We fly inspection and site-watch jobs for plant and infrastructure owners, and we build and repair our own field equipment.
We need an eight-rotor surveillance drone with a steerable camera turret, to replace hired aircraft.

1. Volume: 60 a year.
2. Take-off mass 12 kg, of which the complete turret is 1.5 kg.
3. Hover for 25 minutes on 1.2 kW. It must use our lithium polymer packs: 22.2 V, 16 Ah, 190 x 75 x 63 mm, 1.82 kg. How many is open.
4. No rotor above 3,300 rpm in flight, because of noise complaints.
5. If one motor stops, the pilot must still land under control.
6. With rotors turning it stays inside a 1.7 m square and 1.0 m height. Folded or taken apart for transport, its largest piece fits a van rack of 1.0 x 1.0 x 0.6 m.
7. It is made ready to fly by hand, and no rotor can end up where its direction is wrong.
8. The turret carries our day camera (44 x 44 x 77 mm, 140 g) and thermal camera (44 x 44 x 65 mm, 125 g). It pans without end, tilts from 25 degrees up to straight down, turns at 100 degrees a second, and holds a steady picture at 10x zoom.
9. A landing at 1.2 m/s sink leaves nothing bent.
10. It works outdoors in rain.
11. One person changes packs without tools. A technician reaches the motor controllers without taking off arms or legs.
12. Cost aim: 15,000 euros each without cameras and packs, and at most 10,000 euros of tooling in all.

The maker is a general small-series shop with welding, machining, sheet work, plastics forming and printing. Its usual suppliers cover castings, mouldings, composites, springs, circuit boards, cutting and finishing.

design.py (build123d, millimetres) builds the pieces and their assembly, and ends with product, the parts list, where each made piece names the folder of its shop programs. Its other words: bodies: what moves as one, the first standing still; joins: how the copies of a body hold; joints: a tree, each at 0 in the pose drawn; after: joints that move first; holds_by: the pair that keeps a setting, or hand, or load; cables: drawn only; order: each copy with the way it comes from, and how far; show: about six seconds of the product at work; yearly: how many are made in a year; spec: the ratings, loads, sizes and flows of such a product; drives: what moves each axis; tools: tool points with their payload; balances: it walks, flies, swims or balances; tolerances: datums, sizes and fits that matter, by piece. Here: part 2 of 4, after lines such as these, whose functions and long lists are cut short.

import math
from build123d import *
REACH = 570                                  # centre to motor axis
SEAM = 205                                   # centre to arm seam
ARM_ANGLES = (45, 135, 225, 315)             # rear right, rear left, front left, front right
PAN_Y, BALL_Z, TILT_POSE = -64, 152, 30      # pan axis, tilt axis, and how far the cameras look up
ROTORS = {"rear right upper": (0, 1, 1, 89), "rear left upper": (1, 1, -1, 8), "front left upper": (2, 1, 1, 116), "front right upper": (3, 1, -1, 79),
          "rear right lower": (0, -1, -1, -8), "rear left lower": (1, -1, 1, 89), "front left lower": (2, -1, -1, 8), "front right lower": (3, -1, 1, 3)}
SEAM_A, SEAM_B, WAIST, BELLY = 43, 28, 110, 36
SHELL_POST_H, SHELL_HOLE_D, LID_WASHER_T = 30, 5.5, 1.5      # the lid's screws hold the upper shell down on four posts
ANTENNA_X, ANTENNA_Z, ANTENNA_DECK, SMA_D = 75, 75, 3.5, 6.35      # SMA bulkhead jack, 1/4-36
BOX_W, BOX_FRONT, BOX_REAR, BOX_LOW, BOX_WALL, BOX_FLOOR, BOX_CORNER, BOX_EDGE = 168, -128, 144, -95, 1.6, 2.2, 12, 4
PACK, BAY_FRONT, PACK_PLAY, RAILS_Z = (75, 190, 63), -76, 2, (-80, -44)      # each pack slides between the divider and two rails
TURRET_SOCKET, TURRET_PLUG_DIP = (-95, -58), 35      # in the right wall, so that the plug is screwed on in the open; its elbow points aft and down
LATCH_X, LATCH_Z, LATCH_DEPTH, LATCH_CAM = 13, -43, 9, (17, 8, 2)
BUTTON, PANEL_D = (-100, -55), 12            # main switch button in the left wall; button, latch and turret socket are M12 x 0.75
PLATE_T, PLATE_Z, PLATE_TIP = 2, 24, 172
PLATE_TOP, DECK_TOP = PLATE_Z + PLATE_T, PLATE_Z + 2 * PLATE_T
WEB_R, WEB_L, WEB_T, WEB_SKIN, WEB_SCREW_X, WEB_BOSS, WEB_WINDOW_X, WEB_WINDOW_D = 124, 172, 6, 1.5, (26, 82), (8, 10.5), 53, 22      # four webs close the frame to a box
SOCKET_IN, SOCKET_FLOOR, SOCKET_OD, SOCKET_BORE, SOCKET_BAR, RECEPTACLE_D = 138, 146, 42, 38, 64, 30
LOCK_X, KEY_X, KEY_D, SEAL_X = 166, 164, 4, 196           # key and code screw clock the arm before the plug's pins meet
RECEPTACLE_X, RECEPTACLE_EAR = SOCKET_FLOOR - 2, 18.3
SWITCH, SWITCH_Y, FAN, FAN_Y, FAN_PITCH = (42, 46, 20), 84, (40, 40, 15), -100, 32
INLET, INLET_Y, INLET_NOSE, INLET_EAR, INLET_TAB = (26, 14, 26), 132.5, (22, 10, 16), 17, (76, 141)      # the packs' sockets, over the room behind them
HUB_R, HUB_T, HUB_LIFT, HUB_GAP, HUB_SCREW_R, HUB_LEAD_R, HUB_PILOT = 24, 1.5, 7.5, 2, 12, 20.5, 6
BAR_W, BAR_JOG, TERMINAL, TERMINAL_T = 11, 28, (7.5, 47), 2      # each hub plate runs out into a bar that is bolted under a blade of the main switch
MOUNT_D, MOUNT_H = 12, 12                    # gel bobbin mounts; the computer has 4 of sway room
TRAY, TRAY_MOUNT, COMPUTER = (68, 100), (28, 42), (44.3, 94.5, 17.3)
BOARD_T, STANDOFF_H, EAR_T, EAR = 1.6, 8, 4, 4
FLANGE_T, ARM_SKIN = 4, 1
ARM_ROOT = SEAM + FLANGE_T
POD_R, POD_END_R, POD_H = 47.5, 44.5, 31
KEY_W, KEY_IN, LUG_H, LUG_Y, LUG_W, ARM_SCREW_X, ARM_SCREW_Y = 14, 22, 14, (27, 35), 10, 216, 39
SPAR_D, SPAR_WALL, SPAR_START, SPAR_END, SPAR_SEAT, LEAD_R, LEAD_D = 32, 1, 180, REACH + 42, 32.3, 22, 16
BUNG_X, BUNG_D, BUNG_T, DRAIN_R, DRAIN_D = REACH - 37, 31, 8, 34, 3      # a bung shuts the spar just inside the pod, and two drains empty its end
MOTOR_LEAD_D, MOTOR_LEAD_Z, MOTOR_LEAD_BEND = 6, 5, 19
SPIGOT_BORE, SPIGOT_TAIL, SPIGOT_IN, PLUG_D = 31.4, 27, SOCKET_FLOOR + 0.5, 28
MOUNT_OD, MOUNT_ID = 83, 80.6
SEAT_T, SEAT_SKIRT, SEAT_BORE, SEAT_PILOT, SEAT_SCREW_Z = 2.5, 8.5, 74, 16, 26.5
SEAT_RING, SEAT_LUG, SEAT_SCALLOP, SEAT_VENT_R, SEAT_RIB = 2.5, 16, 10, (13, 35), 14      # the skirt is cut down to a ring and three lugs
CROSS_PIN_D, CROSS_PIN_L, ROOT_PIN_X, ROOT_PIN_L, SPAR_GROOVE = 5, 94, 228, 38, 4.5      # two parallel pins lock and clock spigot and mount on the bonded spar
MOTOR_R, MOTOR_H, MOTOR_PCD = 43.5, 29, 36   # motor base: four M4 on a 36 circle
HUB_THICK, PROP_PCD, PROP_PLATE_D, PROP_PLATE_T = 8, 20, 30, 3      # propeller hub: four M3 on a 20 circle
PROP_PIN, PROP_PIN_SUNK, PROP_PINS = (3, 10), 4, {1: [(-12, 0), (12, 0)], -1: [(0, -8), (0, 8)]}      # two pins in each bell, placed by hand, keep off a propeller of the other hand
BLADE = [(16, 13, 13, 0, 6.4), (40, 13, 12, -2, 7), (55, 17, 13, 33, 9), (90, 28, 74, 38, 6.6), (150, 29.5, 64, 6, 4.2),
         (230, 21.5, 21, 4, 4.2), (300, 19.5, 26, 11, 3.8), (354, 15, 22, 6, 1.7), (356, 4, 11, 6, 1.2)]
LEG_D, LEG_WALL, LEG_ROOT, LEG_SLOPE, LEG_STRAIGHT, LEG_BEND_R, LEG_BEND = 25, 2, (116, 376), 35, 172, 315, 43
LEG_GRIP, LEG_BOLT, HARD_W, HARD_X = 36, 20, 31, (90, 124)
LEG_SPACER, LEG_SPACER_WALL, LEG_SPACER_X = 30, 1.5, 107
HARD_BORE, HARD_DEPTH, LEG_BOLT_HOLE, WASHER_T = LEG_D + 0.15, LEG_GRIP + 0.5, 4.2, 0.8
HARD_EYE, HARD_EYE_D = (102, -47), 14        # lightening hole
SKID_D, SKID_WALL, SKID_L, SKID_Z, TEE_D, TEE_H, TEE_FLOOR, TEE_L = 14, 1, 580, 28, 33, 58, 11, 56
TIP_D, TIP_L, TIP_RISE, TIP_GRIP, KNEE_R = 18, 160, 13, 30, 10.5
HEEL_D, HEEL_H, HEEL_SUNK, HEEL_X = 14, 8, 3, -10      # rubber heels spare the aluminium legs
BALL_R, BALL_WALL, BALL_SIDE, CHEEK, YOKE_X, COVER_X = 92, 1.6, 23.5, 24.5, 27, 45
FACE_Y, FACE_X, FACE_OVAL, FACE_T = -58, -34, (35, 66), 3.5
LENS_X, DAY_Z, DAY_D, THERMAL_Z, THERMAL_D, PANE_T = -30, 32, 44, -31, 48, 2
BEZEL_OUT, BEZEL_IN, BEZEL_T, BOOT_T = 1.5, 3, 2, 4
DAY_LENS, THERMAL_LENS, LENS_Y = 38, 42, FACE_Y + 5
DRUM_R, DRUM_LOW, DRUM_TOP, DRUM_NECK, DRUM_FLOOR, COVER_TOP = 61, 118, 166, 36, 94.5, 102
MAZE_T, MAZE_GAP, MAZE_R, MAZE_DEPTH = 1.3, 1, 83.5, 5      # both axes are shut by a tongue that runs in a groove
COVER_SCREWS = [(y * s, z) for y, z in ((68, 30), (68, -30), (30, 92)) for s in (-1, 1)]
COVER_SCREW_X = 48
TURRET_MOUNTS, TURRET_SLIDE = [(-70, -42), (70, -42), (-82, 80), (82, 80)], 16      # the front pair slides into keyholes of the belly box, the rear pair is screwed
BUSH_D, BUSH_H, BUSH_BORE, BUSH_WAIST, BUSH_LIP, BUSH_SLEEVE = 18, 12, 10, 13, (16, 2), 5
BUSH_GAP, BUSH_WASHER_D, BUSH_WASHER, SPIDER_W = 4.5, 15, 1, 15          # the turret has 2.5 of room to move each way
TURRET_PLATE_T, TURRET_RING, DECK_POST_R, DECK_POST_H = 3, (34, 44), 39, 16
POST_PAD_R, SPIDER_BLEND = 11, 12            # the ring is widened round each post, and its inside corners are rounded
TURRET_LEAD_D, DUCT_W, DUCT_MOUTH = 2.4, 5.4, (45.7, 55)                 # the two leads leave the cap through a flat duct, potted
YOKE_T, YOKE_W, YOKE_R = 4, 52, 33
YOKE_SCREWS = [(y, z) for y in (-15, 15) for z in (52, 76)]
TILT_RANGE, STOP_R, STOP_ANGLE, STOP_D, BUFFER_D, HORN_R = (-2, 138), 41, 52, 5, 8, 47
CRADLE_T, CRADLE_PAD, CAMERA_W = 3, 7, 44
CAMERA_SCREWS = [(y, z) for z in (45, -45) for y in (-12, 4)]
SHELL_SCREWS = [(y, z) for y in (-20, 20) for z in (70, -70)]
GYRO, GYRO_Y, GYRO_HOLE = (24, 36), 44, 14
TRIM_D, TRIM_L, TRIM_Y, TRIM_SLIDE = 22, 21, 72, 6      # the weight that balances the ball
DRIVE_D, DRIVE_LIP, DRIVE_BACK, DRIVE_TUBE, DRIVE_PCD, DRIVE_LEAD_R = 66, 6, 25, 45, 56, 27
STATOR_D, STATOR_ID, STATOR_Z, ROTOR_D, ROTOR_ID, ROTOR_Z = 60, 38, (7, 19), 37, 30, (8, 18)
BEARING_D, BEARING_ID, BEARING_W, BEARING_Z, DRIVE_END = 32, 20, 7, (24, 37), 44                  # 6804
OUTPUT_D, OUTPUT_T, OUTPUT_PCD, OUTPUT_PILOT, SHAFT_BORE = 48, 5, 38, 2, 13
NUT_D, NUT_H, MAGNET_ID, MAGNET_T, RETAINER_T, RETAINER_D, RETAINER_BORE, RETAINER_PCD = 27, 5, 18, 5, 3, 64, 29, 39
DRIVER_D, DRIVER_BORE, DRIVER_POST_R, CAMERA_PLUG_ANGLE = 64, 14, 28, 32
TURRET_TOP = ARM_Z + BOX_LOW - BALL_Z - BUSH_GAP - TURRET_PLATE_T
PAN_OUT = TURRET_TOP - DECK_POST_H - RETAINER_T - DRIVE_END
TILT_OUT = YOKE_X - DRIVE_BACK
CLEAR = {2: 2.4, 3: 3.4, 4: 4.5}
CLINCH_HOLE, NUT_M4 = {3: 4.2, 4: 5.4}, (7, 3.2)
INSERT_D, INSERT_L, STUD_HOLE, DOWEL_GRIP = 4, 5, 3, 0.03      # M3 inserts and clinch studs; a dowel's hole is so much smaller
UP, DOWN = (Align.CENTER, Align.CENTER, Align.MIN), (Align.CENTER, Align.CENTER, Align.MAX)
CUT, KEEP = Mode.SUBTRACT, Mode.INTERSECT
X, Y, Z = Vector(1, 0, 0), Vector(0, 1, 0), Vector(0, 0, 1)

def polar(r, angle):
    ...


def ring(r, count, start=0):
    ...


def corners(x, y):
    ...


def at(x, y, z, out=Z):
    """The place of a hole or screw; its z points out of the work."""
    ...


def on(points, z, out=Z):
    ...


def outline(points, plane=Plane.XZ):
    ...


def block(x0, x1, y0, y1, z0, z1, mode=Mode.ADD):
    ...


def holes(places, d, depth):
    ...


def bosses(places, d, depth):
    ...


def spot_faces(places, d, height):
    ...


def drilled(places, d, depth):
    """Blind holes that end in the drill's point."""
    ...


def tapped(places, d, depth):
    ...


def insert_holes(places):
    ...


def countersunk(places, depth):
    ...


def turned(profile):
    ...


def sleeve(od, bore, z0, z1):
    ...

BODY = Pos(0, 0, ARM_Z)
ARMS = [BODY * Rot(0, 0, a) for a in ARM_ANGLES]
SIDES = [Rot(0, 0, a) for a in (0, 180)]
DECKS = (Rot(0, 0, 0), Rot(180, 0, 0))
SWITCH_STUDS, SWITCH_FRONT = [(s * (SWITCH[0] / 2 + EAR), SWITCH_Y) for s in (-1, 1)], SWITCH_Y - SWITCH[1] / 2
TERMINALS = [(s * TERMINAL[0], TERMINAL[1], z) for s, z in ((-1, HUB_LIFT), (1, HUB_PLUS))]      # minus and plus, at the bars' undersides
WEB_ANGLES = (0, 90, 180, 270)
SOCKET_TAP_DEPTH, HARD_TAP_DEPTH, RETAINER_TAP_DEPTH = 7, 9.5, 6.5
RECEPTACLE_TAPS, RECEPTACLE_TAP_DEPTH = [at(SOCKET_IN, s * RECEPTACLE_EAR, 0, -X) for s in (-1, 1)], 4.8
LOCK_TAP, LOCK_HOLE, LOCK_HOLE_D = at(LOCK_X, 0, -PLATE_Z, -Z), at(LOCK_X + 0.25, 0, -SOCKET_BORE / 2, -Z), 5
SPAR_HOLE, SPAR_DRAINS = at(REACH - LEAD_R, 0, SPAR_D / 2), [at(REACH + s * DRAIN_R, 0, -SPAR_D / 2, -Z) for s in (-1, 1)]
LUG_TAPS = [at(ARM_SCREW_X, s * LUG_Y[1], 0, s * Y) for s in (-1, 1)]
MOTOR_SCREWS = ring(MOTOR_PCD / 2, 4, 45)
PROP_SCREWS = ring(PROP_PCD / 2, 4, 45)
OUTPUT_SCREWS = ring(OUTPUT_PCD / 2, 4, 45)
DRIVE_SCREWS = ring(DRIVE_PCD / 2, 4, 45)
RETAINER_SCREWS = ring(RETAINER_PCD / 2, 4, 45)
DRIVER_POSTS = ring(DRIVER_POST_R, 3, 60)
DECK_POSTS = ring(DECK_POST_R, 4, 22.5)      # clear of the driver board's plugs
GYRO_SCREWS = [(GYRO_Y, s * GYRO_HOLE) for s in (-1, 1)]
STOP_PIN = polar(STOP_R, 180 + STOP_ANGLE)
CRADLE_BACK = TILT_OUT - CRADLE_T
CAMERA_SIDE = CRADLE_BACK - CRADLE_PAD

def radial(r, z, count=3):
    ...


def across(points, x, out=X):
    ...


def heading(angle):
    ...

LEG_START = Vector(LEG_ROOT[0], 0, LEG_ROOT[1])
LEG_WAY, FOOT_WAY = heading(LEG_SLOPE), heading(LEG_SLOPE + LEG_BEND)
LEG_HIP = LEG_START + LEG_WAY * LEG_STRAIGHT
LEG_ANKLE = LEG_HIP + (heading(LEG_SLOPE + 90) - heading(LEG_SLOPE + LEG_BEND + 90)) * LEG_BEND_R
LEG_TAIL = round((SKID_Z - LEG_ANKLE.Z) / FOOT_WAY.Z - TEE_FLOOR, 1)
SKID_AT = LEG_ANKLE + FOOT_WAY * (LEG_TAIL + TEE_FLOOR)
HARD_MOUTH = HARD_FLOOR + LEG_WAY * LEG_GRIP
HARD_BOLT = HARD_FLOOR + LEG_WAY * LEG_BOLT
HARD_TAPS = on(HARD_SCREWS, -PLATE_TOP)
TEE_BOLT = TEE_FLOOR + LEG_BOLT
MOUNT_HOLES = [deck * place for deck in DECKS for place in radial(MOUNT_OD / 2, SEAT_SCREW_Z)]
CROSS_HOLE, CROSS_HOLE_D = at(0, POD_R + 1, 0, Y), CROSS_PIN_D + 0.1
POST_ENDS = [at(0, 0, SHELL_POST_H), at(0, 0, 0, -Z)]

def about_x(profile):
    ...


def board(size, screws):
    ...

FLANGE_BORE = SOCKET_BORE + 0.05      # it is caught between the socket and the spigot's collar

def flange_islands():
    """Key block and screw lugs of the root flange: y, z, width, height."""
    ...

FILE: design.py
def make_root_flange():
    with BuildPart() as flange:
        with BuildSketch(Plane.YZ.offset(SEAM)):
            Ellipse(SEAM_A + 0.5, SEAM_B + 0.5)
            Circle(FLANGE_BORE / 2, mode=CUT)
        extrude(amount=FLANGE_T)
        with BuildSketch(Plane.YZ.offset(ARM_ROOT)):
            for y, z, w, h in flange_islands():
                with Locations((y, z)):
                    RectangleRounded(w, h, 1)
        extrude(amount=LUG_H)
        holes(LUG_TAPS, 3, LUG_Y[1] - LUG_Y[0])
    return flange.part


SPIGOT_R, TAIL_R, SEAL_R, SEAL_W, SEAL_CORD = SOCKET_BORE / 2 - 0.025, 17.5, 17.75, 2.1, 1.5      # the greased seal is squeezed 17%
SPIGOT_END, COLLAR_R, COLLAR_END, RAMP_R, RAMP_END = ARM_ROOT + SPIGOT_TAIL, 20, ARM_ROOT + 2, 15, SPIGOT_IN + 7      # a ramp of 30 degrees lifts the lock's pin
SPIGOT_OUTSIDE = [(RAMP_R, SPIGOT_IN), (SPIGOT_R, RAMP_END), (SPIGOT_R, ARM_ROOT), (COLLAR_R, ARM_ROOT), (COLLAR_R, COLLAR_END), (TAIL_R, COLLAR_END + 4), (TAIL_R, SPIGOT_END)]
SPIGOT_INSIDE = [(SPAR_SEAT / 2 + 0.4, SPIGOT_END), (SPAR_SEAT / 2, SPIGOT_END - 1), (SPAR_SEAT / 2, SPAR_START), (SPIGOT_BORE / 2, SPAR_START), (SPIGOT_BORE / 2, RAMP_END + 2),
                 (PLUG_D / 2, RAMP_END), (PLUG_D / 2, SPIGOT_IN)]
SLOT_END, KEY_SLOT_W, CODE_SLOT_W, ROOT_HOLE = KEY_X + 1, KEY_D + 0.1, 3.5, Pos(ROOT_PIN_X, 0, 0) * CROSS_HOLE


def arm_spigot(hand):
    with BuildPart() as spigot:
        about_x(SPIGOT_OUTSIDE + SPIGOT_INSIDE)
        add(at(SEAL_X, 0, 0, X) * sleeve(SOCKET_OD, 2 * SEAL_R, -SEAL_W / 2, SEAL_W / 2), mode=CUT)
        for out, width in ((Z, KEY_SLOT_W), (hand * Y, CODE_SLOT_W)):
            with BuildSketch(Plane((SPIGOT_IN, 0, 0), x_dir=X, z_dir=out)):
                SlotCenterToCenter(2 * (SLOT_END - SPIGOT_IN), width)
            extrude(amount=SOCKET_OD, mode=CUT)
        holes([LOCK_HOLE], LOCK_HOLE_D, 6)
        holes([ROOT_HOLE], CROSS_HOLE_D, 2 * POD_R)
    return spigot.part


def make_arm_spigot_ccw():
    return arm_spigot(1)


def make_arm_spigot_cw():
    return arm_spigot(-1)


def arm_spar():
    with BuildPart() as spar:
        with BuildSketch(Plane.YZ.offset(SPAR_START)):
            Circle(SPAR_D / 2)
            Circle(SPAR_D / 2 - SPAR_WALL, mode=CUT)
        extrude(amount=SPAR_END - SPAR_START)
        holes([SPAR_HOLE], LEAD_D, SPAR_D)
        holes(SPAR_DRAINS, DRAIN_D, 2 * SPAR_WALL)
        holes([ROOT_HOLE, Pos(REACH, 0, 0) * CROSS_HOLE], CROSS_HOLE_D, 2 * POD_R)
    return spar.part


def make_spar_bung():
    """Threaded onto the two motor leads and bedded in sealant, it keeps the rain that falls through the upper motor out of the arm."""
    with BuildPart() as bung:
        Cylinder(BUNG_D / 2, BUNG_T, align=UP)
        holes(on([(-MOTOR_LEAD_Z, 0), (MOTOR_LEAD_Z, 0)], BUNG_T), MOTOR_LEAD_D, BUNG_T)
    return bung.part


def make_motor_mount():
    with BuildPart() as mount:
        half = [(MOUNT_OD / 2, POD_H), (MOUNT_ID / 2 + 0.3, POD_H), (MOUNT_ID / 2, POD_H - 0.3)]
        revolve(outline(half + [(r, -z) for r, z in half[::-1]]), Axis.Z)
        holes([at(MOUNT_OD, 0, 0, X)], SPAR_SEAT, 2 * MOUNT_OD)
        holes(MOUNT_HOLES, CLEAR[3], 4)
        holes([CROSS_HOLE], CROSS_HOLE_D, 2 * POD_R)
    return mount.part


def cross_pin(length):
    with BuildPart() as pin:
        Cylinder(CROSS_PIN_D / 2, length, rotation=(90, 0, 0))
    return pin.part


def make_mount_cross_pin():
    return cross_pin(CROSS_PIN_L)


def make_root_cross_pin():
    return cross_pin(ROOT_PIN_L)


SEAT_TOP, SKIRT_R, SKIRT_END, SCALLOP_R = POD_H + SEAT_T, MOUNT_ID / 2 - 0.05, POD_H - SEAT_SKIRT, 38.5
SEAT_TAPS = radial(MOUNT_ID / 2, SEAT_SCREW_Z)


def seat_vents():
    with BuildSketch() as vents:
        Circle(SEAT_VENT_R[1])
        Circle(SEAT_VENT_R[0], mode=CUT)
        for angle in (45, 135):
            Rectangle(2 * POD_R, SEAT_RIB, rotation=angle, mode=CUT)
        fillet([v for v in vents.vertices() if abs(v.Y) > 0.1], 3.2)
    return vents.sketch


def make_motor_seat():
    with BuildPart() as seat:
        revolve(outline([(SEAT_PILOT / 2, SEAT_TOP), (POD_END_R, SEAT_TOP), (POD_END_R, POD_H), (SKIRT_R, POD_H), (SKIRT_R, SKIRT_END + 0.5), (SKIRT_R - 0.5, SKIRT_END),
                         (SEAT_BORE / 2, SKIRT_END), (SEAT_BORE / 2, POD_H), (SEAT_PILOT / 2, POD_H)]), Axis.Z)
        holes(on(MOTOR_SCREWS, SEAT_TOP), CLEAR[4], SEAT_T)
        extrude(Pos(0, 0, POD_H) * seat_vents(), SEAT_T, mode=CUT)
        with BuildSketch(Plane.XY.offset(SKIRT_END)):
            for k in range(3):
                SlotArc(Edge.make_circle(SCALLOP_R, start_angle=120 * k + SEAT_LUG, end_angle=120 * (k + 1) - SEAT_LUG), SEAT_SCALLOP)
        extrude(amount=SEAT_SKIRT - SEAT_RING, mode=CUT)
        holes(SEAT_TAPS, 3, 5)
    return seat.part


def make_motor_stator():
    with BuildPart() as stator:
        revolve(outline([(7, -1.5), (7.95, -1.5), (7.95, 0), (39, 0), (42.5, 3), (42.5, 6), (41, 6), (39, 2), (24, 2), (24, 8), (28, 8), (28, 17), (13.5, 17), (13.5, 22),
                         (10.5, 22), (10.5, 17), (9, 17), (9, 7), (10.5, 7), (10.5, 2), (7, 2)]), Axis.Z)
        holes(on(MOTOR_SCREWS, 0, -Z), 4, 7)
        holes(on(ring(30, 8), 2), 11, 2)
        with BuildSketch(Plane.XY.offset(2.4)):      # the winding shows through the rim
            with PolarLocations(40, 6, 15):
                Rectangle(12, 28)
        extrude(amount=4, mode=CUT)
    return stator.part


def make_motor_winding():
    with BuildPart() as winding:
        with BuildSketch(Plane.XY.offset(4)):
            Circle(35)
            with PolarLocations(34.3, 36):
                SlotOverall(11, 4.4)
            Circle(28, mode=CUT)
        extrude(amount=17)
    return winding.part


def make_motor_bell():
    with BuildPart() as bell:
        revolve(outline([(0, 2.2), (6, 2.2), (6, 22.2), (7, 22.2), (7, 24), (35, 23.2), (40.4, 21.4), (40.4, 7), (MOTOR_R - 0.5, 7), (MOTOR_R, 7.5), (MOTOR_R, 19.5), (42.5, 22),
                         (36, 25.5), (16, 27), (15, MOTOR_H), (2, MOTOR_H), (2, MOTOR_H + 5), (0, MOTOR_H + 5)]), Axis.Z)
        with BuildSketch(Plane.XY.offset(19)):
            with PolarLocations(0, 6):
                Polygon((20, -5), (38, -15), (46, -13), (46, 13), (38, 15), (20, 5), align=None)
        extrude(amount=10, mode=CUT)
        holes(on(PROP_SCREWS, MOTOR_H), 3, 6)
        holes(on(PROP_PINS[1] + PROP_PINS[-1], MOTOR_H), PROP_PIN[0] + 0.1, PROP_PIN_SUNK)      # only one pair is filled
    return bell.part


def aerofoil(hand, side, r, lead, trail, pitch, thick):
    """Control points of a section's back (1) or face (-1), from the leading edge."""
    chord, blend = lead + trail, min(max((r - 20) / 60, 0), 1)      # oval at the hub, cambered further out
    half, camber = side * thick / 2, 0.09 * chord * blend
    net = [(0, 0), (0, half * 0.9), (0.45, half * (1.45 + 0.4 * blend) + camber), (1, half * (0.9 - 0.6 * blend)), (1, 0)]
    return [Vector(r, hand * (lead - along * chord), rise).rotate(Axis.X, hand * pitch) for along, rise in net]


def propeller(hand):
    nets = [[aerofoil(hand, side, *row) for row in BLADE] for side in (1, -1)]
    ends = [Face(Wire([Edge.make_bezier(*net[k]) for net in nets])) for k in (0, -1)]
    blade = Solid(Shell([*[Face.make_bezier_surface(net) for net in nets], *ends])).fix()
    with BuildPart() as prop:
        with BuildSketch():
            RectangleRounded(46, 30, 10)
        extrude(amount=HUB_THICK / 2, both=True)
        add([blade, blade.rotate(Axis.Z, 180)])
        holes(on(PROP_SCREWS + PROP_PINS[hand], HUB_THICK / 2), 3.2, HUB_THICK)
        holes([at(0, 0, HUB_THICK / 2)], 4.1, HUB_THICK)
    return prop.part


def make_propeller_plate():
    with BuildPart() as plate:
        with BuildSketch():
            Circle(PROP_PLATE_D / 2)
            Circle(2, mode=CUT)
            with Locations(*PROP_SCREWS):
                Circle(CLEAR[3] / 2, mode=CUT)
        extrude(amount=PROP_PLATE_T)
    return plate.part


# ================================================================ landing gear
def hardpoint_profile():
    up, half = heading(LEG_SLOPE - 90), HARD_W / 2
    nose, chin = HARD_MOUTH + up * half, HARD_MOUTH - up * half
    back = lambda point, x: point + LEG_WAY * ((x - point.X) / LEG_WAY.X)
    points = [back(nose, HARD_X[1]), nose, chin, back(chin, HARD_X[0] + 8), Vector(HARD_X[0], 0, -46)]
    return [(HARD_X[0], -PLATE_TOP), (HARD_X[1], -PLATE_TOP)] + [(p.X, p.Z) for p in points]


def make_leg_hardpoint():
    with BuildPart() as hard:
        with BuildSketch(Plane.XZ) as sketch:
            Polygon(*hardpoint_profile()[::-1], align=None)
            fillet(sketch.vertices().sort_by_distance((hardpoint_profile()[2][0], hardpoint_profile()[2][1], 0))[0], 8)
        extrude(amount=HARD_W / 2, both=True)
        holes([at(*HARD_MOUTH, LEG_WAY)], HARD_BORE, HARD_DEPTH)
        holes([at(HARD_EYE[0], HARD_W / 2, HARD_EYE[1], Y)], HARD_EYE_D, HARD_W)
        holes([at(*(HARD_BOLT + Y * HARD_W / 2), Y)], LEG_BOLT_HOLE, HARD_W)
        tapped(HARD_TAPS, 4, HARD_TAP_DEPTH)
    return hard.part


def make_leg_spacer():
    with BuildPart() as spacer:
        with BuildSketch():
            Rectangle(LEG_SPACER, LEG_SPACER)
            Rectangle(LEG_SPACER - 2 * LEG_SPACER_WALL, LEG_SPACER - 2 * LEG_SPACER_WALL, mode=CUT)
        extrude(amount=PLATE_Z, both=True)
    return spacer.part


def make_leg():
    with BuildPart() as leg:
        with BuildLine() as path:
            Line(LEG_START, LEG_HIP)
            TangentArc(LEG_HIP, LEG_ANKLE, tangent=LEG_WAY)
            Line(LEG_ANKLE, LEG_ANKLE + FOOT_WAY * LEG_TAIL)
        with BuildSketch(Plane(LEG_START, z_dir=LEG_WAY)):
            Circle(LEG_D / 2)
            Circle(LEG_D / 2 - LEG_WALL, mode=CUT)
        sweep(path=path.line)
        bolts = (LEG_START + LEG_WAY * LEG_BOLT, LEG_ANKLE + FOOT_WAY * (LEG_TAIL - LEG_BOLT))
        holes([at(*(p + Y * LEG_D), Y) for p in bolts], LEG_BOLT_HOLE, 2 * LEG_D)
    return leg.part


def make_skid_tee():
    with BuildPart() as tee:
        revolve(outline([(0, -8), (8, -8), (TEE_D / 2, 6), (TEE_D / 2, TEE_H - 5), (TEE_D / 2 - 2, TEE_H), (0, TEE_H)]), Axis.Z)
        Cylinder(SKID_D / 2 + 2.5, TEE_L, rotation=(90, 0, 0))
        holes([at(0, 0, TEE_H)], LEG_D + 0.4, TEE_H - TEE_FLOOR)
        holes([at(0, TEE_L, 0, Y)], SKID_D + 0.3, 2 * TEE_L)
        flats = [at(0, s * HARD_W / 2, TEE_BOLT, s * Y) for s in (-1, 1)]
        bosses(flats, 11, 3)
        spot_faces(flats, 11, 3)
        holes(flats, CLEAR[4], 6)
    return tee.part


def skid():
    return sleeve(SKID_D, SKID_D - 2 * SKID_WALL, -SKID_L / 2, SKID_L / 2)


def make_skid_tip():
    """The skid enters along +x; the rubber heel sits in a cup under its end."""
    rise, cup = Plane((0, 0, 0), z_dir=heading(-TIP_RISE)), at(HEEL_X, 0, HEEL_H - HEEL_SUNK - SKID_Z, -Z)
    with BuildPart() as toe:
        revolve(outline([(0, 0), (TIP_D / 2, 0), (TIP_D / 2, TIP_L - 9), (0, TIP_L - 9)]), Axis.Z)
        with Locations((0, 0, TIP_L - 9)):
            Sphere(TIP_D / 2 + 0.5)
        holes([at(0, 0, TIP_L + 1)], 4, 14)      # lets the powder out
        holes([at(0, 0, TIP_L - 7)], TIP_D - 3, TIP_L - 19)
    with BuildPart() as tip:
        about_x([(0, -TIP_GRIP), (9, -TIP_GRIP), (KNEE_R, -TIP_GRIP + 10), (KNEE_R, 0), (9.5, 4), (6, 9), (0, 9)])
        add(rise * toe.part)
        bosses([cup], HEEL_D + 3, SKID_Z - HEEL_H + HEEL_SUNK)
        holes([cup], HEEL_D + 0.4, HEEL_SUNK)
        holes([cup], HEEL_D - 6, 13)
        holes([at(-TIP_GRIP, 0, 0, -X)], SKID_D + 0.3, TIP_GRIP - 4)
        holes([at(-6, 0, 1, -X)], 5, 24)
        holes([at(2, 0, 0)], 3, KNEE_R + 1)      # drain
    return tip.part


# ================================================================ turret
def turret_spider(grow=0):
    with BuildSketch() as spider:
        Circle(TURRET_RING[1] + grow)
        for x, y in TURRET_MOUNTS:
            with Locations((x / 2, y / 2)):
                SlotCenterToCenter(math.hypot(x, y), SPIDER_W + 2 * grow, rotation=math.degrees(math.atan2(y, x)))
        with Locations(*TURRET_MOUNTS[2:]):
            Circle(BUSH_D / 2 + 1.5 + grow)
    return spider.sketch


def make_turret_plate():
    with BuildPart() as plate:
        with BuildSketch():
            add(turret_spider())
            with Locations(*DECK_POSTS):
                Circle(POST_PAD_R)
            offset(amount=SPIDER_BLEND)
            offset(amount=-SPIDER_BLEND)
        extrude(amount=TURRET_PLATE_T)
        holes([at(0, 0, TURRET_PLATE_T)], 2 * TURRET_RING[0], TURRET_PLATE_T)
        holes(on(TURRET_MOUNTS[:2], TURRET_PLATE_T), CLEAR[3], TURRET_PLATE_T)
        holes(on(TURRET_MOUNTS[2:], TURRET_PLATE_T), BUSH_WAIST, TURRET_PLATE_T)
        countersunk(on(DECK_POSTS, TURRET_PLATE_T), TURRET_PLATE_T)
    return plate.part


NECK_OUT = DRUM_R - MAZE_T - MAZE_GAP      # the drum's neck runs between the cap's two skirts
NECK_IN, CAP_ROOF, CAP_TOP = NECK_OUT - MAZE_T, TURRET_TOP - MAZE_T, TURRET_TOP + 4


def make_drum_cap():
    """Roofs the pan drum and its board; it hangs with the turret, and doesn't turn."""
    hat, skirt, low = TURRET_RING[0] - 0.4, NECK_IN - MAZE_GAP, DRUM_TOP + MAZE_GAP
    with BuildPart() as cap:
        revolve(outline([(DRUM_R, low), (DRUM_R, CAP_TOP), (DRUM_R - MAZE_T, CAP_TOP), (DRUM_R - MAZE_T, low)]), Axis.Z)
        extrude(Pos(0, 0, TURRET_TOP) * turret_spider(1), CAP_TOP - TURRET_TOP, mode=CUT)
        revolve(outline([(0, CAP_TOP), (hat, CAP_TOP), (hat, TURRET_TOP), (DRUM_R - 1, TURRET_TOP), (DRUM_R - 1, CAP_ROOF), (skirt, CAP_ROOF), (skirt, low + 1), (skirt - MAZE_T, low + 1),
                         (skirt - MAZE_T, CAP_ROOF), (hat - MAZE_T, CAP_ROOF), (hat - MAZE_T, CAP_TOP - MAZE_T), (0, CAP_TOP - MAZE_T)]), Axis.Z)
        holes(on(DECK_POSTS, TURRET_TOP), 7, MAZE_T)
        block(DUCT_MOUTH[0] - MAZE_T, DRUM_R - 1, -DUCT_W / 2 - MAZE_T, DUCT_W / 2 + MAZE_T, TURRET_TOP, CAP_TOP)
        block(DUCT_MOUTH[0], DRUM_R, -DUCT_W / 2, DUCT_W / 2, TURRET_TOP, CAP_TOP - MAZE_T, CUT)
        block(*DUCT_MOUTH, -DUCT_W / 2, DUCT_W / 2, CAP_ROOF, TURRET_TOP, CUT)
    return cap.part


def retainer(ears=()):
    with BuildPart() as plate:
        with BuildSketch():
            Circle(RETAINER_D / 2)
            for x, y in ears:
                SlotCenterToCenter(2 * math.hypot(x, y), 10, rotation=math.degrees(math.atan2(y, x)))
            Circle(RETAINER_BORE / 2, mode=CUT)
            with Locations(*RETAINER_SCREWS):
                Circle(CLEAR[3] / 2, mode=CUT)
            with Locations(*DRIVER_POSTS):
                Circle(1.5, mode=CUT)
        extrude(amount=RETAINER_T)
    return plate.part


def make_tilt_retainer():
    return retainer()


def make_pan_deck():
    with BuildPart() as deck:
        add(retainer(DECK_POSTS[:2]))
        holes(on(DECK_POSTS, RETAINER_T), 3, RETAINER_T)
    return deck.part


HOUSING_END, HOUSING_LIP_D, HOUSING_STEP_D = DRIVE_END - 0.4, 29, 42      # the retainer clamps the outer rings
RETAINER_TAPS, DRIVE_LEAD_D = on(RETAINER_SCREWS, HOUSING_END), 5
HOUSING_TUBE = [(DRIVE_TUBE / 2 - 0.5, HOUSING_END), (DRIVE_TUBE / 2, HOUSING_END - 0.5), (DRIVE_TUBE / 2, DRIVE_BACK)]
HOUSING_SEAT = [(BEARING_D / 2 + 0.5, HOUSING_END), (BEARING_D / 2, HOUSING_END - 0.5), (BEARING_D / 2, BEARING_Z[0])]
HOUSING_CUP = [(STATOR_D / 2 + 0.53, DRIVE_LIP), (STATOR_D / 2 + 0.03, DRIVE_LIP + 0.5), (STATOR_D / 2 + 0.03, STATOR_Z[1]), (HOUSING_STEP_D / 2, STATOR_Z[1]),
               (HOUSING_STEP_D / 2, STATOR_Z[1] + 1.5), (HOUSING_LIP_D / 2, STATOR_Z[1] + 1.5)]


def make_drive_housing():
    with BuildPart() as housing:
        revolve(outline([(DRIVE_D / 2, DRIVE_LIP), (DRIVE_D / 2, DRIVE_BACK), *HOUSING_TUBE[::-1], *HOUSING_SEAT, (HOUSING_LIP_D / 2, BEARING_Z[0]), *HOUSING_CUP[::-1]]), Axis.Z)
        holes(on(DRIVE_SCREWS, DRIVE_BACK), 3, DRIVE_BACK - STATOR_Z[1])
        holes([at(DRIVE_LEAD_R, 0, DRIVE_BACK)], DRIVE_LEAD_D, DRIVE_BACK - STATOR_Z[1])
        tapped(RETAINER_TAPS, 3, RETAINER_TAP_DEPTH)
    return housing.part


THREAD_END, RELIEF, PILOT_R, SHOULDER_R = DRIVE_END + NUT_H, (DRIVE_END - 1.5, DRIVE_END + 0.5, 9.2), 9.97, 11.75
SHAFT_END = THREAD_END + MAGNET_T
JOURNAL_R = (BEARING_ID - 0.007) / 2         # the largest size of 20 g6
SHAFT_PROFILE = [(OUTPUT_D / 2, OUTPUT_T), (ROTOR_ID / 2 + 1, OUTPUT_T), (ROTOR_ID / 2 + 1, ROTOR_Z[0]), (ROTOR_ID / 2 - 0.03, ROTOR_Z[0]), (ROTOR_ID / 2 - 0.03, ROTOR_Z[1]),
                 (ROTOR_ID / 2 - 0.53, ROTOR_Z[1] + 0.5), (SHOULDER_R, ROTOR_Z[1] + 0.5), (SHOULDER_R, BEARING_Z[0]), (JOURNAL_R, BEARING_Z[0]),
                 (JOURNAL_R, RELIEF[0]), (RELIEF[2], RELIEF[0]), (RELIEF[2], RELIEF[1]), (BEARING_ID / 2, RELIEF[1]), (BEARING_ID / 2, THREAD_END - 0.8),
                 (BEARING_ID / 2 - 0.8, THREAD_END), (MAGNET_ID / 2 - 0.05, THREAD_END), (MAGNET_ID / 2 - 0.05, SHAFT_END)]


def make_drive_shaft():
    with BuildPart() as shaft:
        revolve(outline([(SHAFT_BORE / 2, -OUTPUT_PILOT), (PILOT_R - 0.4, -OUTPUT_PILOT), (PILOT_R, 0.4 - OUTPUT_PILOT), (PILOT_R, 0), (OUTPUT_D / 2, 0), *SHAFT_PROFILE,
                         (SHAFT_BORE / 2, SHAFT_END)]), Axis.Z)
        holes(on(OUTPUT_SCREWS, OUTPUT_T), 3, OUTPUT_T)
    return shaft.part


SPACER_OD, SPACER_ID, SPACER_L = BEARING_D - 0.1, 28, BEARING_Z[1] - BEARING_Z[0] - BEARING_W
NUT_HOLES, NUT_HOLE = radial(NUT_D / 2, NUT_H / 2 + 0.5, 2), (2.5, 1.7)


def make_bearing_spacer():
    return sleeve(SPACER_OD, SPACER_ID, 0, SPACER_L)


def make_inner_spacer():
    """Ground to suit its bearings, shorter than the outer spacer by their measured play and 0.01: the nut, tight on it, preloads them with about 30 N."""
    return sleeve(2 * SHOULDER_R, BEARING_ID + 0.1, 0, SPACER_L)


def make_drive_nut():      # M20 x 1, with holes for a pin spanner
    with BuildPart() as nut:
        revolve(outline([(BEARING_ID / 2, 0), (SHOULDER_R, 0), (SHOULDER_R, 1), (NUT_D / 2, 1), (NUT_D / 2, NUT_H), (BEARING_ID / 2, NUT_H)]), Axis.Z)
        drilled(NUT_HOLES, *NUT_HOLE)
    return nut.part


def make_driver_board():
    with BuildPart() as card:
        add(sleeve(DRIVER_D, DRIVER_BORE, 0, BOARD_T))
        holes(on(DRIVER_POSTS, BOARD_T), 3.2, BOARD_T)
    return card.part


def make_gyro_board():
    return board(GYRO, [(0, -GYRO_HOLE), (0, GYRO_HOLE)])


YOKE_BEND_Z, YOKE_BEND_X = PAN_OUT - 2 * YOKE_T, YOKE_X - YOKE_T
HORN = STOP_ANGLE - TILT_POSE + TILT_RANGE[0] - 2 - math.degrees(math.asin(BUFFER_D / 2 / STOP_R))      # the buffer meets it 2 degrees past the range
YOKE_SLOT = (12, YOKE_BEND_Z - 12, YOKE_BEND_X - 6)      # cable slot through the bend: width, lower end, upper end


def yoke_leg():
    """The upright leg, in y and z."""
    with BuildSketch() as leg:
        Circle(YOKE_R)
        Polygon((0, 0), polar(HORN_R, -HORN), (HORN_R - 1, 6), (YOKE_W / 2, 44), (YOKE_W / 2, YOKE_BEND_Z), (-YOKE_W / 2, YOKE_BEND_Z), (-YOKE_W / 2, 44), (1 - HORN_R, 6),
                polar(HORN_R, 180 + HORN), align=None)
        Circle(DRIVE_TUBE / 2 + 0.15, mode=CUT)
        with Locations(*DRIVE_SCREWS):
            Circle(CLEAR[3] / 2, mode=CUT)
        with Locations(*YOKE_SCREWS):
            Circle(1.5, mode=CUT)
        with Locations((0, DRIVE_LEAD_R - 2)):
            SlotCenterToCenter(4, 6, rotation=90, mode=CUT)
        with Locations((0, 67)):
            Circle(10, mode=CUT)
    return leg.sketch


def yoke_head():
    """The level head, in x and y."""
    with BuildSketch() as head:
        Circle(YOKE_W / 2)
        with Locations((YOKE_W / 2, 0)):
            Rectangle(YOKE_W, YOKE_W)
        with Locations((YOKE_BEND_X + YOKE_W / 2, 0)):
            Rectangle(YOKE_W, 2 * YOKE_W, mode=CUT)
        Circle(BEARING_ID / 2 + 0.05, mode=CUT)
        with Locations(*OUTPUT_SCREWS):
            Circle(CLEAR[3] / 2, mode=CUT)
    return head.sketch


def make_yoke():
    with BuildPart() as yoke:
        extrude(Plane.YZ.offset(YOKE_X) * yoke_leg(), YOKE_T, dir=X)
        extrude(Plane.XY.offset(PAN_OUT) * yoke_head(), YOKE_T, dir=-Z)
        section = outline([(YOKE_X, -YOKE_W / 2), (YOKE_X + YOKE_T, -YOKE_W / 2), (YOKE_X + YOKE_T, YOKE_W / 2), (YOKE_X, YOKE_W / 2)], Plane.XY.offset(YOKE_BEND_Z))
        revolve(section, Axis((YOKE_BEND_X, 0, YOKE_BEND_Z), -Y), 90)
        block(YOKE_SLOT[2], YOKE_X + 2 * YOKE_T, -YOKE_SLOT[0] / 2, YOKE_SLOT[0] / 2, YOKE_SLOT[1], PAN_OUT + 1, CUT)
    return yoke.part

def turret_skin(wall):
    """Pan drum, which runs down on the right into the fixed part of the ball."""
    face, ball, drum = CHEEK + (YOKE_X - CHEEK) * bool(wall), BALL_R - wall, DRUM_R - wall
    waist = (drum, math.sqrt(ball ** 2 - drum ** 2))
    with BuildPart() as undercut:      # room for the tilting part
        block(-100, face, -100, 100, -100, DRUM_LOW + 1 + wall / 2)
        revolve(outline([(0, DRUM_FLOOR + wall), (DRUM_NECK - wall / 3, DRUM_FLOOR + wall), (drum + 1, DRUM_LOW + 1 + wall / 2), (0, DRUM_LOW + 1 + wall / 2)]), Axis.Z, mode=CUT)
    with BuildPart() as skin:
        with BuildSketch(Plane.XZ.rotated((0, 0, 180))):
            with BuildLine():
                Polyline(waist, (drum, DRUM_TOP + wall), (0, DRUM_TOP + wall), (0, -ball))
                ThreePointArc((0, -ball), (ball, 0), waist)
            make_face()
        revolve(axis=Axis.Z)
        add(undercut.part, mode=CUT)
    return skin.part


def make_pan_housing():
    with BuildPart() as room:
        add(turret_skin(BALL_WALL))
        holes(across(COVER_SCREWS[:4], COVER_X + 1), 9, COVER_X - CHEEK)
        for y, z in COVER_SCREWS[4:]:
            block(COVER_X - 8, COVER_X + 1, math.copysign(abs(y) - 4, y), math.copysign(DRUM_R, y), z - 4, z + 4, CUT)
    with BuildPart() as housing:
        add(turret_skin(0))
        add(room.part, mode=CUT)
        block(COVER_X, 100, -100, 100, -100, COVER_TOP, CUT)
        revolve(outline([(DRUM_R - 1, DRUM_TOP - 5), (DRUM_R - 1, DRUM_TOP), (NECK_OUT, DRUM_TOP), (NECK_OUT, CAP_ROOF - MAZE_GAP), (NECK_IN, CAP_ROOF - MAZE_GAP), (NECK_IN, DRUM_TOP - 2)]), Axis.Z)
        add(at(CHEEK, 0, 0, -X) * sleeve(2 * (MAZE_R + MAZE_T), 2 * MAZE_R, 0, MAZE_DEPTH))
        insert_holes(across(COVER_SCREWS, COVER_X))
        holes([at(YOKE_X, 0, 0, X)], DRIVE_D + 0.6, 4)
        half = BUFFER_D / 2 + 1.2      # way of the stop pin
        section = outline([(CHEEK - 1, half - STOP_R), (YOKE_X, half - STOP_R), (YOKE_X, -half - STOP_R), (CHEEK - 1, -half - STOP_R)], Plane.XY)
        revolve(section.rotate(Axis.X, HORN - 2), Axis.X, 184 - 2 * HORN, mode=CUT)
        countersunk(across(YOKE_SCREWS, CHEEK, -X), YOKE_X - CHEEK)
        holes(across([(z, y) for y, z in SHELL_SCREWS], YOKE_X + 0.5), 7, 4)      # the ball's screws stand here when the cameras look down
        holes([at(YOKE_X + 3, 0, 10 - BALL_R)], 3, 10)      # drain
    return housing.part


def make_side_cover():
    with BuildPart() as room:
        add(turret_skin(BALL_WALL))
        holes(across(COVER_SCREWS, COVER_X + 22), 9, 23)
    with BuildPart() as cover:
        add(turret_skin(0))
        add(room.part, mode=CUT)
        block(COVER_X, 100, -100, 100, -100, COVER_TOP - 0.3, KEEP)
        spot_faces(across(COVER_SCREWS, COVER_SCREW_X), 6.2, 30)
        holes(across(COVER_SCREWS, COVER_SCREW_X), CLEAR[3], 4)
    return cover.part


def face_recess(wall):
    rows = ((FACE_Y + FACE_T * bool(wall), wall), (-BALL_R - 1, wall + 9))
    return Solid.make_loft([Plane((FACE_X, y, 0), x_dir=Z, z_dir=Y) * Wire([Edge.make_ellipse(FACE_OVAL[1] + grow, FACE_OVAL[0] + grow)]) for y, grow in rows])


def ball_half(side):
    """The tilting part of the ball, before (-1) or behind (1) its axis."""
    lugs, cheek = [p for p in SHELL_SCREWS if p[0] * side > 0], at(BALL_SIDE, 0, 0, -X)
    with BuildPart() as room:
        Sphere(BALL_R - BALL_WALL, rotation=(0, 90, 0))
        block(BALL_SIDE - BALL_WALL, 100, -100, 100, -100, 100, CUT)
        add(cheek * sleeve(2 * BALL_R, 2 * (MAZE_R - MAZE_GAP - MAZE_T), 0, MAZE_DEPTH + MAZE_T), mode=CUT)
        if side < 0:
            add(face_recess(BALL_WALL), mode=CUT)
        for y, z in lugs:
            block(CRADLE_BACK - 8, CRADLE_BACK, y - 5, y + 5, z - math.copysign(5, z), math.copysign(100, z), CUT)
    with BuildPart() as half:
        Sphere(BALL_R, rotation=(0, 90, 0))
        block(-100, BALL_SIDE, 0, side * 100, -100, 100, KEEP)
        add(room.part, mode=CUT)
        add(cheek * sleeve(2 * (MAZE_R + MAZE_T + MAZE_GAP), 2 * (MAZE_R - MAZE_GAP), 0, MAZE_DEPTH), mode=CUT)      # for the cheek's tongue
        holes([at(BALL_SIDE, 0, 0, X)], 2 * HORN_R, BALL_WALL)
        holes(across(lugs, BALL_SIDE), 8, BALL_WALL)      # for the driver
        insert_holes(across(lugs, CRADLE_BACK))
    return half.part


WINDOWS = [(at(LENS_X, FACE_Y, DAY_Z, -Y), DAY_D), (at(LENS_X, FACE_Y, THERMAL_Z, -Y), THERMAL_D)]


def make_ball_front():
    with BuildPart() as front:
        add(ball_half(-1))
        add(face_recess(0), mode=CUT)
        for place, d in WINDOWS:
            holes([place], d + 0.6, PANE_T)
            holes([place], d - 5, FACE_T)
    return front.part


def make_ball_rear():
    inside = BALL_R - BALL_WALL
    with BuildPart() as lap:      # lap joint
        revolve(outline([(inside - 2, -3), (inside - 0.4, -3), (inside - 0.4, 0.3), (inside + 1, 0.3), (inside + 1, 3), (inside - 2, 3)], Plane.XY), Axis.Y)
        block(BALL_SIDE - MAZE_DEPTH - MAZE_T - 0.5, 100, -10, 10, -100, 100, CUT)
    with BuildPart() as rear:
        add(ball_half(1))
        add(lap.part)
    return rear.part


def bezel(d):
    """Laps the rim of a window."""
    out, inner = d / 2 + BEZEL_OUT, d / 2 - BEZEL_IN
    return turned([(inner, 0), (out, 0), (out, BEZEL_T - 0.6), (out - 0.6, BEZEL_T), (inner + 1, BEZEL_T), (inner, BEZEL_T - 1)])


def make_day_bezel():
    return bezel(DAY_D)


def make_thermal_bezel():
    return bezel(THERMAL_D)


def make_day_boot():      # shuts the room between lens and window against dust and mist
    return sleeve(DAY_LENS, DAY_LENS - 6, 0, BOOT_T)


def make_thermal_boot():
    return sleeve(THERMAL_LENS, THERMAL_LENS - 6, 0, BOOT_T)


CRADLE_EDGE = [(-34, -42), (-26, -76), (26, -76), (26, -34), (GYRO_Y + 6, -20), (TRIM_Y + 10, -9), (TRIM_Y + 10, 9), (GYRO_Y + 6, 20), (26, 34), (26, 76), (-26, 76), (-20, 42), (-27, 0)]
CRADLE_PADS = [(-4, 45, 26, 12), (-11, -38.5, 40, 25)] + [(y, z, 7, 7) for y, z in GYRO_SCREWS]      # y, z, width, height
CRADLE_WINDOWS, CRADLE_WINDOW_D = [(0, 63), (0, -63)], 18
CRADLE_TAPS = across(GYRO_SCREWS, CAMERA_SIDE, -X)


def make_camera_cradle():
    with BuildPart() as cradle:
        with BuildSketch(Plane.YZ.offset(CRADLE_BACK)) as web:
            Polygon(*CRADLE_EDGE, align=None)
            fillet(web.vertices(), 7)
        extrude(amount=CRADLE_T)
        with BuildSketch(Plane.YZ.offset(CAMERA_SIDE)):
            for y, z, w, h in CRADLE_PADS:
                with Locations((y, z)):
                    RectangleRounded(w, h, 3)
        extrude(amount=CRADLE_PAD)
        through = CRADLE_T + CRADLE_PAD
        holes([at(TILT_OUT, 0, 0, X)], BEARING_ID, through)
        holes(across(CRADLE_WINDOWS, TILT_OUT), CRADLE_WINDOW_D, through)
        holes(across(OUTPUT_SCREWS + CAMERA_SCREWS + SHELL_SCREWS, TILT_OUT), CLEAR[3], through)
        holes(across([STOP_PIN], TILT_OUT), STOP_D - DOWEL_GRIP, through)
        holes(CRADLE_TAPS, 3, through)
        with BuildSketch(Plane.YZ.offset(CRADLE_BACK)):
            with Locations((TRIM_Y, 0)):
                SlotCenterToCenter(TRIM_SLIDE, CLEAR[4])
        extrude(amount=CRADLE_T, mode=CUT)
    return cradle.part


TRIM_TAP, TRIM_TAP_DEPTH = at(0, 0, 0, -Z), 10


def make_trim_weight():
    with BuildPart() as weight:
        Cylinder(TRIM_D / 2, TRIM_L, align=UP)
        tapped([TRIM_TAP], 4, TRIM_TAP_DEPTH)
    return weight.part


def camera(z, front, rear, lens):
    with BuildPart() as core:
        block(CAMERA_SIDE - CAMERA_W, CAMERA_SIDE, front, rear, z - CAMERA_W / 2, z + CAMERA_W / 2)
        fillet(core.edges().filter_by(Axis.Y), 3)
        mouth = at(LENS_X, LENS_Y, z, -Y)
        bosses([mouth], lens, front - LENS_Y)
        holes([mouth], lens - 6, 2)
        holes(across([p for p in CAMERA_SCREWS if p[1] * z > 0], CAMERA_SIDE), 3, 8)
    return core.part


# ================================================================ standard parts and units
def socket_head(d, length, head, rim=None):
    """head: its outline from the rim up."""
    with BuildPart() as screw:
        revolve(outline([(0, -length), (d * 0.38, -length), (d / 2, d * 0.12 - length), (d / 2, rim or 0), *head, (0, head[-1][1])]), Axis.Z)
        with BuildSketch(Plane.XY.offset(head[-1][1])):
            RegularPolygon(d * 0.32, 6, major_radius=False)
        extrude(amount=-d * 0.35, mode=CUT)
    return screw.part


def button_screw(d, length):
    return socket_head(d, length, [(d * 0.95, 0), (d * 0.95, d * 0.08), (d * 0.85, d * 0.24), (d * 0.65, d * 0.43), (d * 0.42, d * 0.55)])


def cap_screw(d, length):
    r = {3: 2.75, 4: 3.5}[d]
    return socket_head(d, length, [(r, 0), (r, d * 0.9), (r - d * 0.09, d)])


def sunk_screw(length):
    return socket_head(3, length, [(3.36, 0)], -1.86)


def hexagon(af, height, bore=0):
    with BuildPart() as nut:
        with BuildSketch():
            RegularPolygon(af / 2, 6, major_radius=False)
            if bore:
                Circle(bore / 2, mode=CUT)
        extrude(amount=height)
    return nut.part


def lock_nut(d):
    af, body, collar, height = {3: (5.5, 2.4, 5.2, 4), 4: (7, 3.2, 6.2, 5)}[d]
    with BuildPart() as nut:
        add(hexagon(af, body, d))
        add(sleeve(collar, d, body, height))
    return nut.part


def shell_post():
    with BuildPart() as post:
        add(hexagon(7, SHELL_POST_H))
        holes(POST_ENDS, 4, 10)
    return post.part


def standoff(height):
    with BuildPart() as post:
        add(hexagon(5.5, height))
        bosses([at(0, 0, 0)], 3, 5)
        holes([at(0, 0, height)], 3, 6.5)
    return post.part


BOBBIN_THREAD = 4.8


def bobbin():
    with BuildPart() as mount:
        r = MOUNT_D / 2
        revolve(outline([(0, 0), (r, 0), (r, 2), (r - 1.2, MOUNT_H / 2), (r, MOUNT_H - 2), (r, MOUNT_H), (0, MOUNT_H)]), Axis.Z)
        holes([at(0, 0, MOUNT_H), at(0, 0, 0, -Z)], 3, BOBBIN_THREAD)
    return mount.part


BUSH_TOP = TURRET_PLATE_T + BUSH_H


def gel_bush():
    """A hollow column that stands on the panel, whose other face is z = 0. The bolt clamps the steel sleeve that hangs from its top, clear of the column."""
    r, waist, bore, core, lip = BUSH_D / 2, BUSH_WAIST / 2, BUSH_BORE / 2, BUSH_SLEEVE / 2, BUSH_LIP[0] / 2
    return turned([(1.6, -BUSH_GAP), (core, -BUSH_GAP), (core, BUSH_TOP - 1.5), (bore, BUSH_TOP - 1.5), (bore, -BUSH_LIP[1]), (lip, -BUSH_LIP[1]), (lip, 0), (waist, 0), (waist, TURRET_PLATE_T),
                   (r, TURRET_PLATE_T), (r, BUSH_TOP - 3), (BUSH_WASHER_D / 2, BUSH_TOP), (1.6, BUSH_TOP)])


def cased(size):
    """A cased unit with a screw ear at each end."""
    with BuildPart() as unit:
        Box(*size, align=UP)
        fillet(unit.edges().filter_by(Axis.Z), 2)
        with BuildSketch():
            SlotCenterToCenter(size[0] + 2 * EAR, 8)
        extrude(amount=EAR_T)
        holes(on([(s * (size[0] / 2 + EAR), 0) for s in (-1, 1)], EAR_T), CLEAR[3], EAR_T)
    return unit.part


def main_switch():
    """Its output is a pair of stepped blades."""
    with BuildPart() as unit:
        add(Pos(0, SWITCH_Y, 0) * cased(SWITCH))
        for x, y, z in TERMINALS:
            block(x - BAR_W / 2, x + BAR_W / 2, y - BAR_W / 2, SWITCH_FRONT, z + HUB_T, z + HUB_T + TERMINAL_T)
            holes([at(x, y, z + HUB_T + TERMINAL_T)], CLEAR[4], TERMINAL_T)
    return unit.part


def flight_computer():
    with BuildPart() as unit:
        Box(*COMPUTER, align=UP)
        Box(38.4, 38.4, 31, align=UP)
    return unit.part


def battery():
    with BuildPart() as pack:
        Box(*PACK)
        fillet(pack.edges().filter_by(Axis.Y), 4)
        rear = PACK[1] / 2      # the pull loop lies flat, beside the leads; the left pack is turned over
        block(-12, 12, rear, rear + 3, -7, 7)
        block(-12, 12, rear, rear + 2, -6, 6, CUT)
    return pack.part


POLES, POLE_D, POLE_L, PLUG_L = [(-5.5, 0), (5.5, 0)], 6, 11, 22      # AS150U


def battery_plug():
    """The live contacts lie deep in its nose; z = 0 is the socket's mouth."""
    nose = INLET_NOSE[2] - 0.5
    with BuildPart() as plug:
        Box(*INLET_NOSE[:2], 2 * nose)
        block(-INLET[0] / 2, INLET[0] / 2, -INLET[1] / 2, INLET[1] / 2, -PLATE_T - PLUG_L, -PLATE_T)
        holes(on(POLES, nose), POLE_D, POLE_L + 1)
    return plug.part


def battery_socket():
    with BuildPart() as socket:
        Box(*INLET, align=UP)
        with BuildSketch():
            SlotCenterToCenter(2 * INLET_EAR, 8)
        extrude(amount=EAR_T)
        Box(INLET_NOSE[0] + 0.4, INLET_NOSE[1] + 0.4, INLET_NOSE[2], align=UP, mode=CUT)
        bosses(on(POLES, INLET_NOSE[2]), POLE_D, POLE_L)
        holes(on([(-INLET_EAR, 0), (INLET_EAR, 0)], EAR_T), CLEAR[3], EAR_T)
    return socket.part


def fan():
    with BuildPart() as unit:
        with BuildSketch():
            RectangleRounded(*FAN[:2], 4)
            Circle(FAN[0] / 2 - 1.2, mode=CUT)
            Circle(10)
            with PolarLocations(14, 5):
                Rectangle(12, 3)
            with Locations(*corners(FAN_PITCH / 2, FAN_PITCH / 2)):
                Circle(CLEAR[3] / 2, mode=CUT)
        extrude(amount=-FAN[2])
    return unit.part


LATCH_TAP, LATCH_TAP_DEPTH = at(0, 0, -LATCH_DEPTH - LATCH_CAM[2], -Z), 7


def latch_body():
    half = PANEL_D / 2
    return turned([(3.1, 0.2 - LATCH_DEPTH), (half, 0.2 - LATCH_DEPTH), (half, 0), (half + 2, 0), (half + 2, 2), (3.1, 2)])


def latch_spindle():
    with BuildPart() as spindle:
        revolve(outline([(0, -LATCH_DEPTH), (3, -LATCH_DEPTH), (3, 2.2), (6, 2.2), (6, 4), (0, 4)]), Axis.Z)
        block(-10, 10, -1.5, 1.5, 4, 12)
        block(-2.1, 2.1, -2.1, 2.1, -LATCH_DEPTH - LATCH_CAM[2], -LATCH_DEPTH)
        holes([LATCH_TAP], 3, LATCH_TAP_DEPTH)
    return spindle.part


def latch_cam():
    reach, width, thick = LATCH_CAM
    with BuildPart() as cam:
        with BuildSketch(Plane.XY.offset(-LATCH_DEPTH)):
            with Locations(((reach - width / 2) / 2, 0)):
                RectangleRounded(reach + width / 2, width, 2)
            Rectangle(4.3, 4.3, mode=CUT)
        extrude(amount=-thick)
    return cam.part


def grommet(hole, panel):
    r, lip = hole / 2, 1.5 if hole < 20 else 2
    return turned([(r - lip, -1), (r + lip, -1), (r + lip, 0), (r, 0), (r, panel), (r + lip, panel), (r + lip, panel + 1), (r - lip, panel + 1)])


def arm_plug():
    """Its flange stops on the spigot's end, its rib lies in the key slot, and its back is potted."""
    with BuildPart() as plug:
        bosses([at(SPIGOT_IN + 14, 0, 0, X)], PLUG_D - 0.1, 14)
        bosses([at(SPIGOT_IN, 0, 0, X)], RECEPTACLE_D - 0.5, 2)
        block(SPIGOT_IN, RAMP_END, -KEY_D / 2, KEY_D / 2, 0, RAMP_R)
        pole = turned([(0, 0), (1.75, 0), (1.75, 8.5), (0.8, 10), (0, 10)])
        add([place * pole for place in across(ring(8.5, 6), SPIGOT_IN - 2, -X)])
    return plug.part


def arm_receptacle():
    """Screwed to the socket by two ears; its contacts float, and have funnels."""
    with BuildPart() as receptacle:
        bosses([at(RECEPTACLE_X, 0, 0, X)], RECEPTACLE_D - 0.1, 16)
        with BuildSketch(Plane.YZ.offset(SOCKET_IN)):
            Circle(RECEPTACLE_D / 2 + 2)
            SlotCenterToCenter(2 * RECEPTACLE_EAR, 7)
        extrude(amount=-2)
        holes([place * Pos(0, 0, 2) for place in RECEPTACLE_TAPS], CLEAR[3], 2)
        funnel = turned([(0, 0), (2.8, 0), (1.8, -1.2), (1.8, -11), (0, -11)])
        add([place * funnel for place in across(ring(8.5, 6), RECEPTACLE_X)], mode=CUT)
    return receptacle.part


def index_plunger():
    """Its long body brings the hexagon outside the shell."""
    with BuildPart() as plunger:
        revolve(outline([(0, 9.8), (1.4, 9.8), (1.85, 9.3), (2.32, 6.6), (4, 6.6), (4, 0), (4.8, 0), (4.8, -11), (2, -11), (2, -16), (7, -16), (8, -17.5), (8, -21), (6.5, -22.5), (0, -22.5)]), Axis.Z)
        add(Pos(0, 0, -14.5) * hexagon(10, 4))
    return plunger.part


def antenna_jack():
    with BuildPart() as jack:
        add(Pos(0, 0, -2) * hexagon(8, 2))
        revolve(outline([(0, -7), (2, -7), (2, -1), (SMA_D / 2, -1), (SMA_D / 2, 11), (0, 11)]), Axis.Z)
    return jack.part


def whip(profile):
    return turned([(0, 7), (SMA_D / 2, 7), (SMA_D / 2, 0), *profile, (0, profile[-1][1] + 1)])


def push_button():
    return turned([(0, -19), (3, -19), (3, -14), (PANEL_D / 2, -14), (PANEL_D / 2, 0), (7, 0), (7, 1), (6, 1.5), (4, 1.5), (4, 2.5), (0, 2.5)])


def panel_nut():
    return hexagon(14, 2.5, PANEL_D)


def turret_socket():
    half = PANEL_D / 2
    return turned([(0, -14), (half, -14), (half, 0), (half + 1.5, 0), (half + 1.5, 2), (5, 2), (5, 8), (0, 8)])


ELBOW_Z, ELBOW_D, ELBOW_L = -10.5, 10, 18


def turret_plug():
    """Its ring nut screws onto the socket; z = 0 is the socket's end, and the lead leaves along x."""
    with BuildPart() as plug:
        add(turned([(0, 0), (PANEL_D / 2, 0), (PANEL_D / 2, 6), (7.5, 6), (7.5, -4), (6, -5), (6, -15), (4.5, -16.5), (0, -16.5)]))
        bosses([at(ELBOW_L, 0, ELBOW_Z, X)], ELBOW_D, ELBOW_L)
    return plug.part


def clinch_nut(d):
    shank, (r, height) = CLINCH_HOLE[d] / 2, {3: (3.15, 1.5), 4: (3.95, 2)}[d]
    return turned([(d / 2, -0.9), (shank, -0.9), (shank, 0), (r, 0), (r, height), (d / 2, height)])


def o_ring(bore, cord):
    with BuildPart() as seal:
        Torus((bore + cord) / 2, cord / 2)
    return seal.part


def dowel(d, length):
    return turned([(0, 0), (0.4 * d, 0), (d / 2, 0.1 * d), (d / 2, length - 0.1 * d), (0.4 * d, length), (0, length)])


# ================================================================ where the copies stand
PODS = [ARMS[arm] * Pos(REACH, 0, 0) * DECKS[deck < 0] for arm, deck, _, _ in ROTORS.values()]
MOTORS = [pod * Pos(0, 0, SEAT_TOP) for pod in PODS]
SPINS = [BODY * Pos(*polar(REACH, ARM_ANGLES[arm]), 0) * Rot(0, 0, angle) for arm, _, _, angle in ROTORS.values()]
BELLS = [spin * DECKS[row[1] < 0] * Pos(0, 0, SEAT_TOP) for spin, row in zip(SPINS, ROTORS.values())]
PROPS = {hand: [spin * Pos(0, 0, row[1] * (SEAT_TOP + MOTOR_H + HUB_THICK / 2)) for spin, row in zip(SPINS, ROTORS.values()) if row[2] == hand] for hand in (1, -1)}
PAN = Pos(0, PAN_Y, BALL_Z)
TILT = PAN * Rot(-TILT_POSE, 0, 0)
TILT_AXIS = Plane((TILT_OUT, 0, 0), x_dir=Z, z_dir=X).location
PAN_DRIVE = PAN * Pos(0, 0, PAN_OUT) * Rot(0, 0, 90)      # the board's supply plug faces the duct
DRIVES, SHAFTS = [PAN_DRIVE, PAN * TILT_AXIS], [PAN_DRIVE, TILT * TILT_AXIS]
TEES = [side * Plane(SKID_AT, x_dir=heading(LEG_SLOPE + LEG_BEND - 90), z_dir=-FOOT_WAY).location for side in SIDES]
CROSS_BOLTS = [side * BODY * Pos(HARD_BOLT) for side in SIDES] + [tee * Pos(0, 0, TEE_BOLT) for tee in TEES]
RING, DECK = BODY * Pos(0, 0, PLATE_TOP), BODY * Pos(0, 0, DECK_TOP)
FLOOR = BODY * Pos(0, 0, -PLATE_Z)
TRAY_Z, TAPE_T = MOUNT_H + PLATE_T, 1
WEBS = [BODY * Rot(0, 0, a) * Plane((WEB_R, 0, 0), x_dir=Y, z_dir=-X).location for a in WEB_ANGLES]
PORT = BODY * Plane((BOX_W / 2 - BOX_WALL, *TURRET_SOCKET), x_dir=(0, *polar(1, -TURRET_PLUG_DIP)), z_dir=-X).location
PORT_PLUG = PORT * Pos(0, 0, -14)
RIBS = [BODY * Rot(0, 0, a - 45) for a in ARM_ANGLES]
TERMINAL_TOPS = [FLOOR * Pos(x, y, z + HUB_T + TERMINAL_T) for x, y, z in TERMINALS]
TURRET_PLATE = PAN * Pos(0, 0, TURRET_TOP)
BUSHES = [TURRET_PLATE * place for place in on(TURRET_MOUNTS[:2], TURRET_PLATE_T + BUSH_GAP) + on(TURRET_MOUNTS[2:], TURRET_PLATE_T, -Z)]
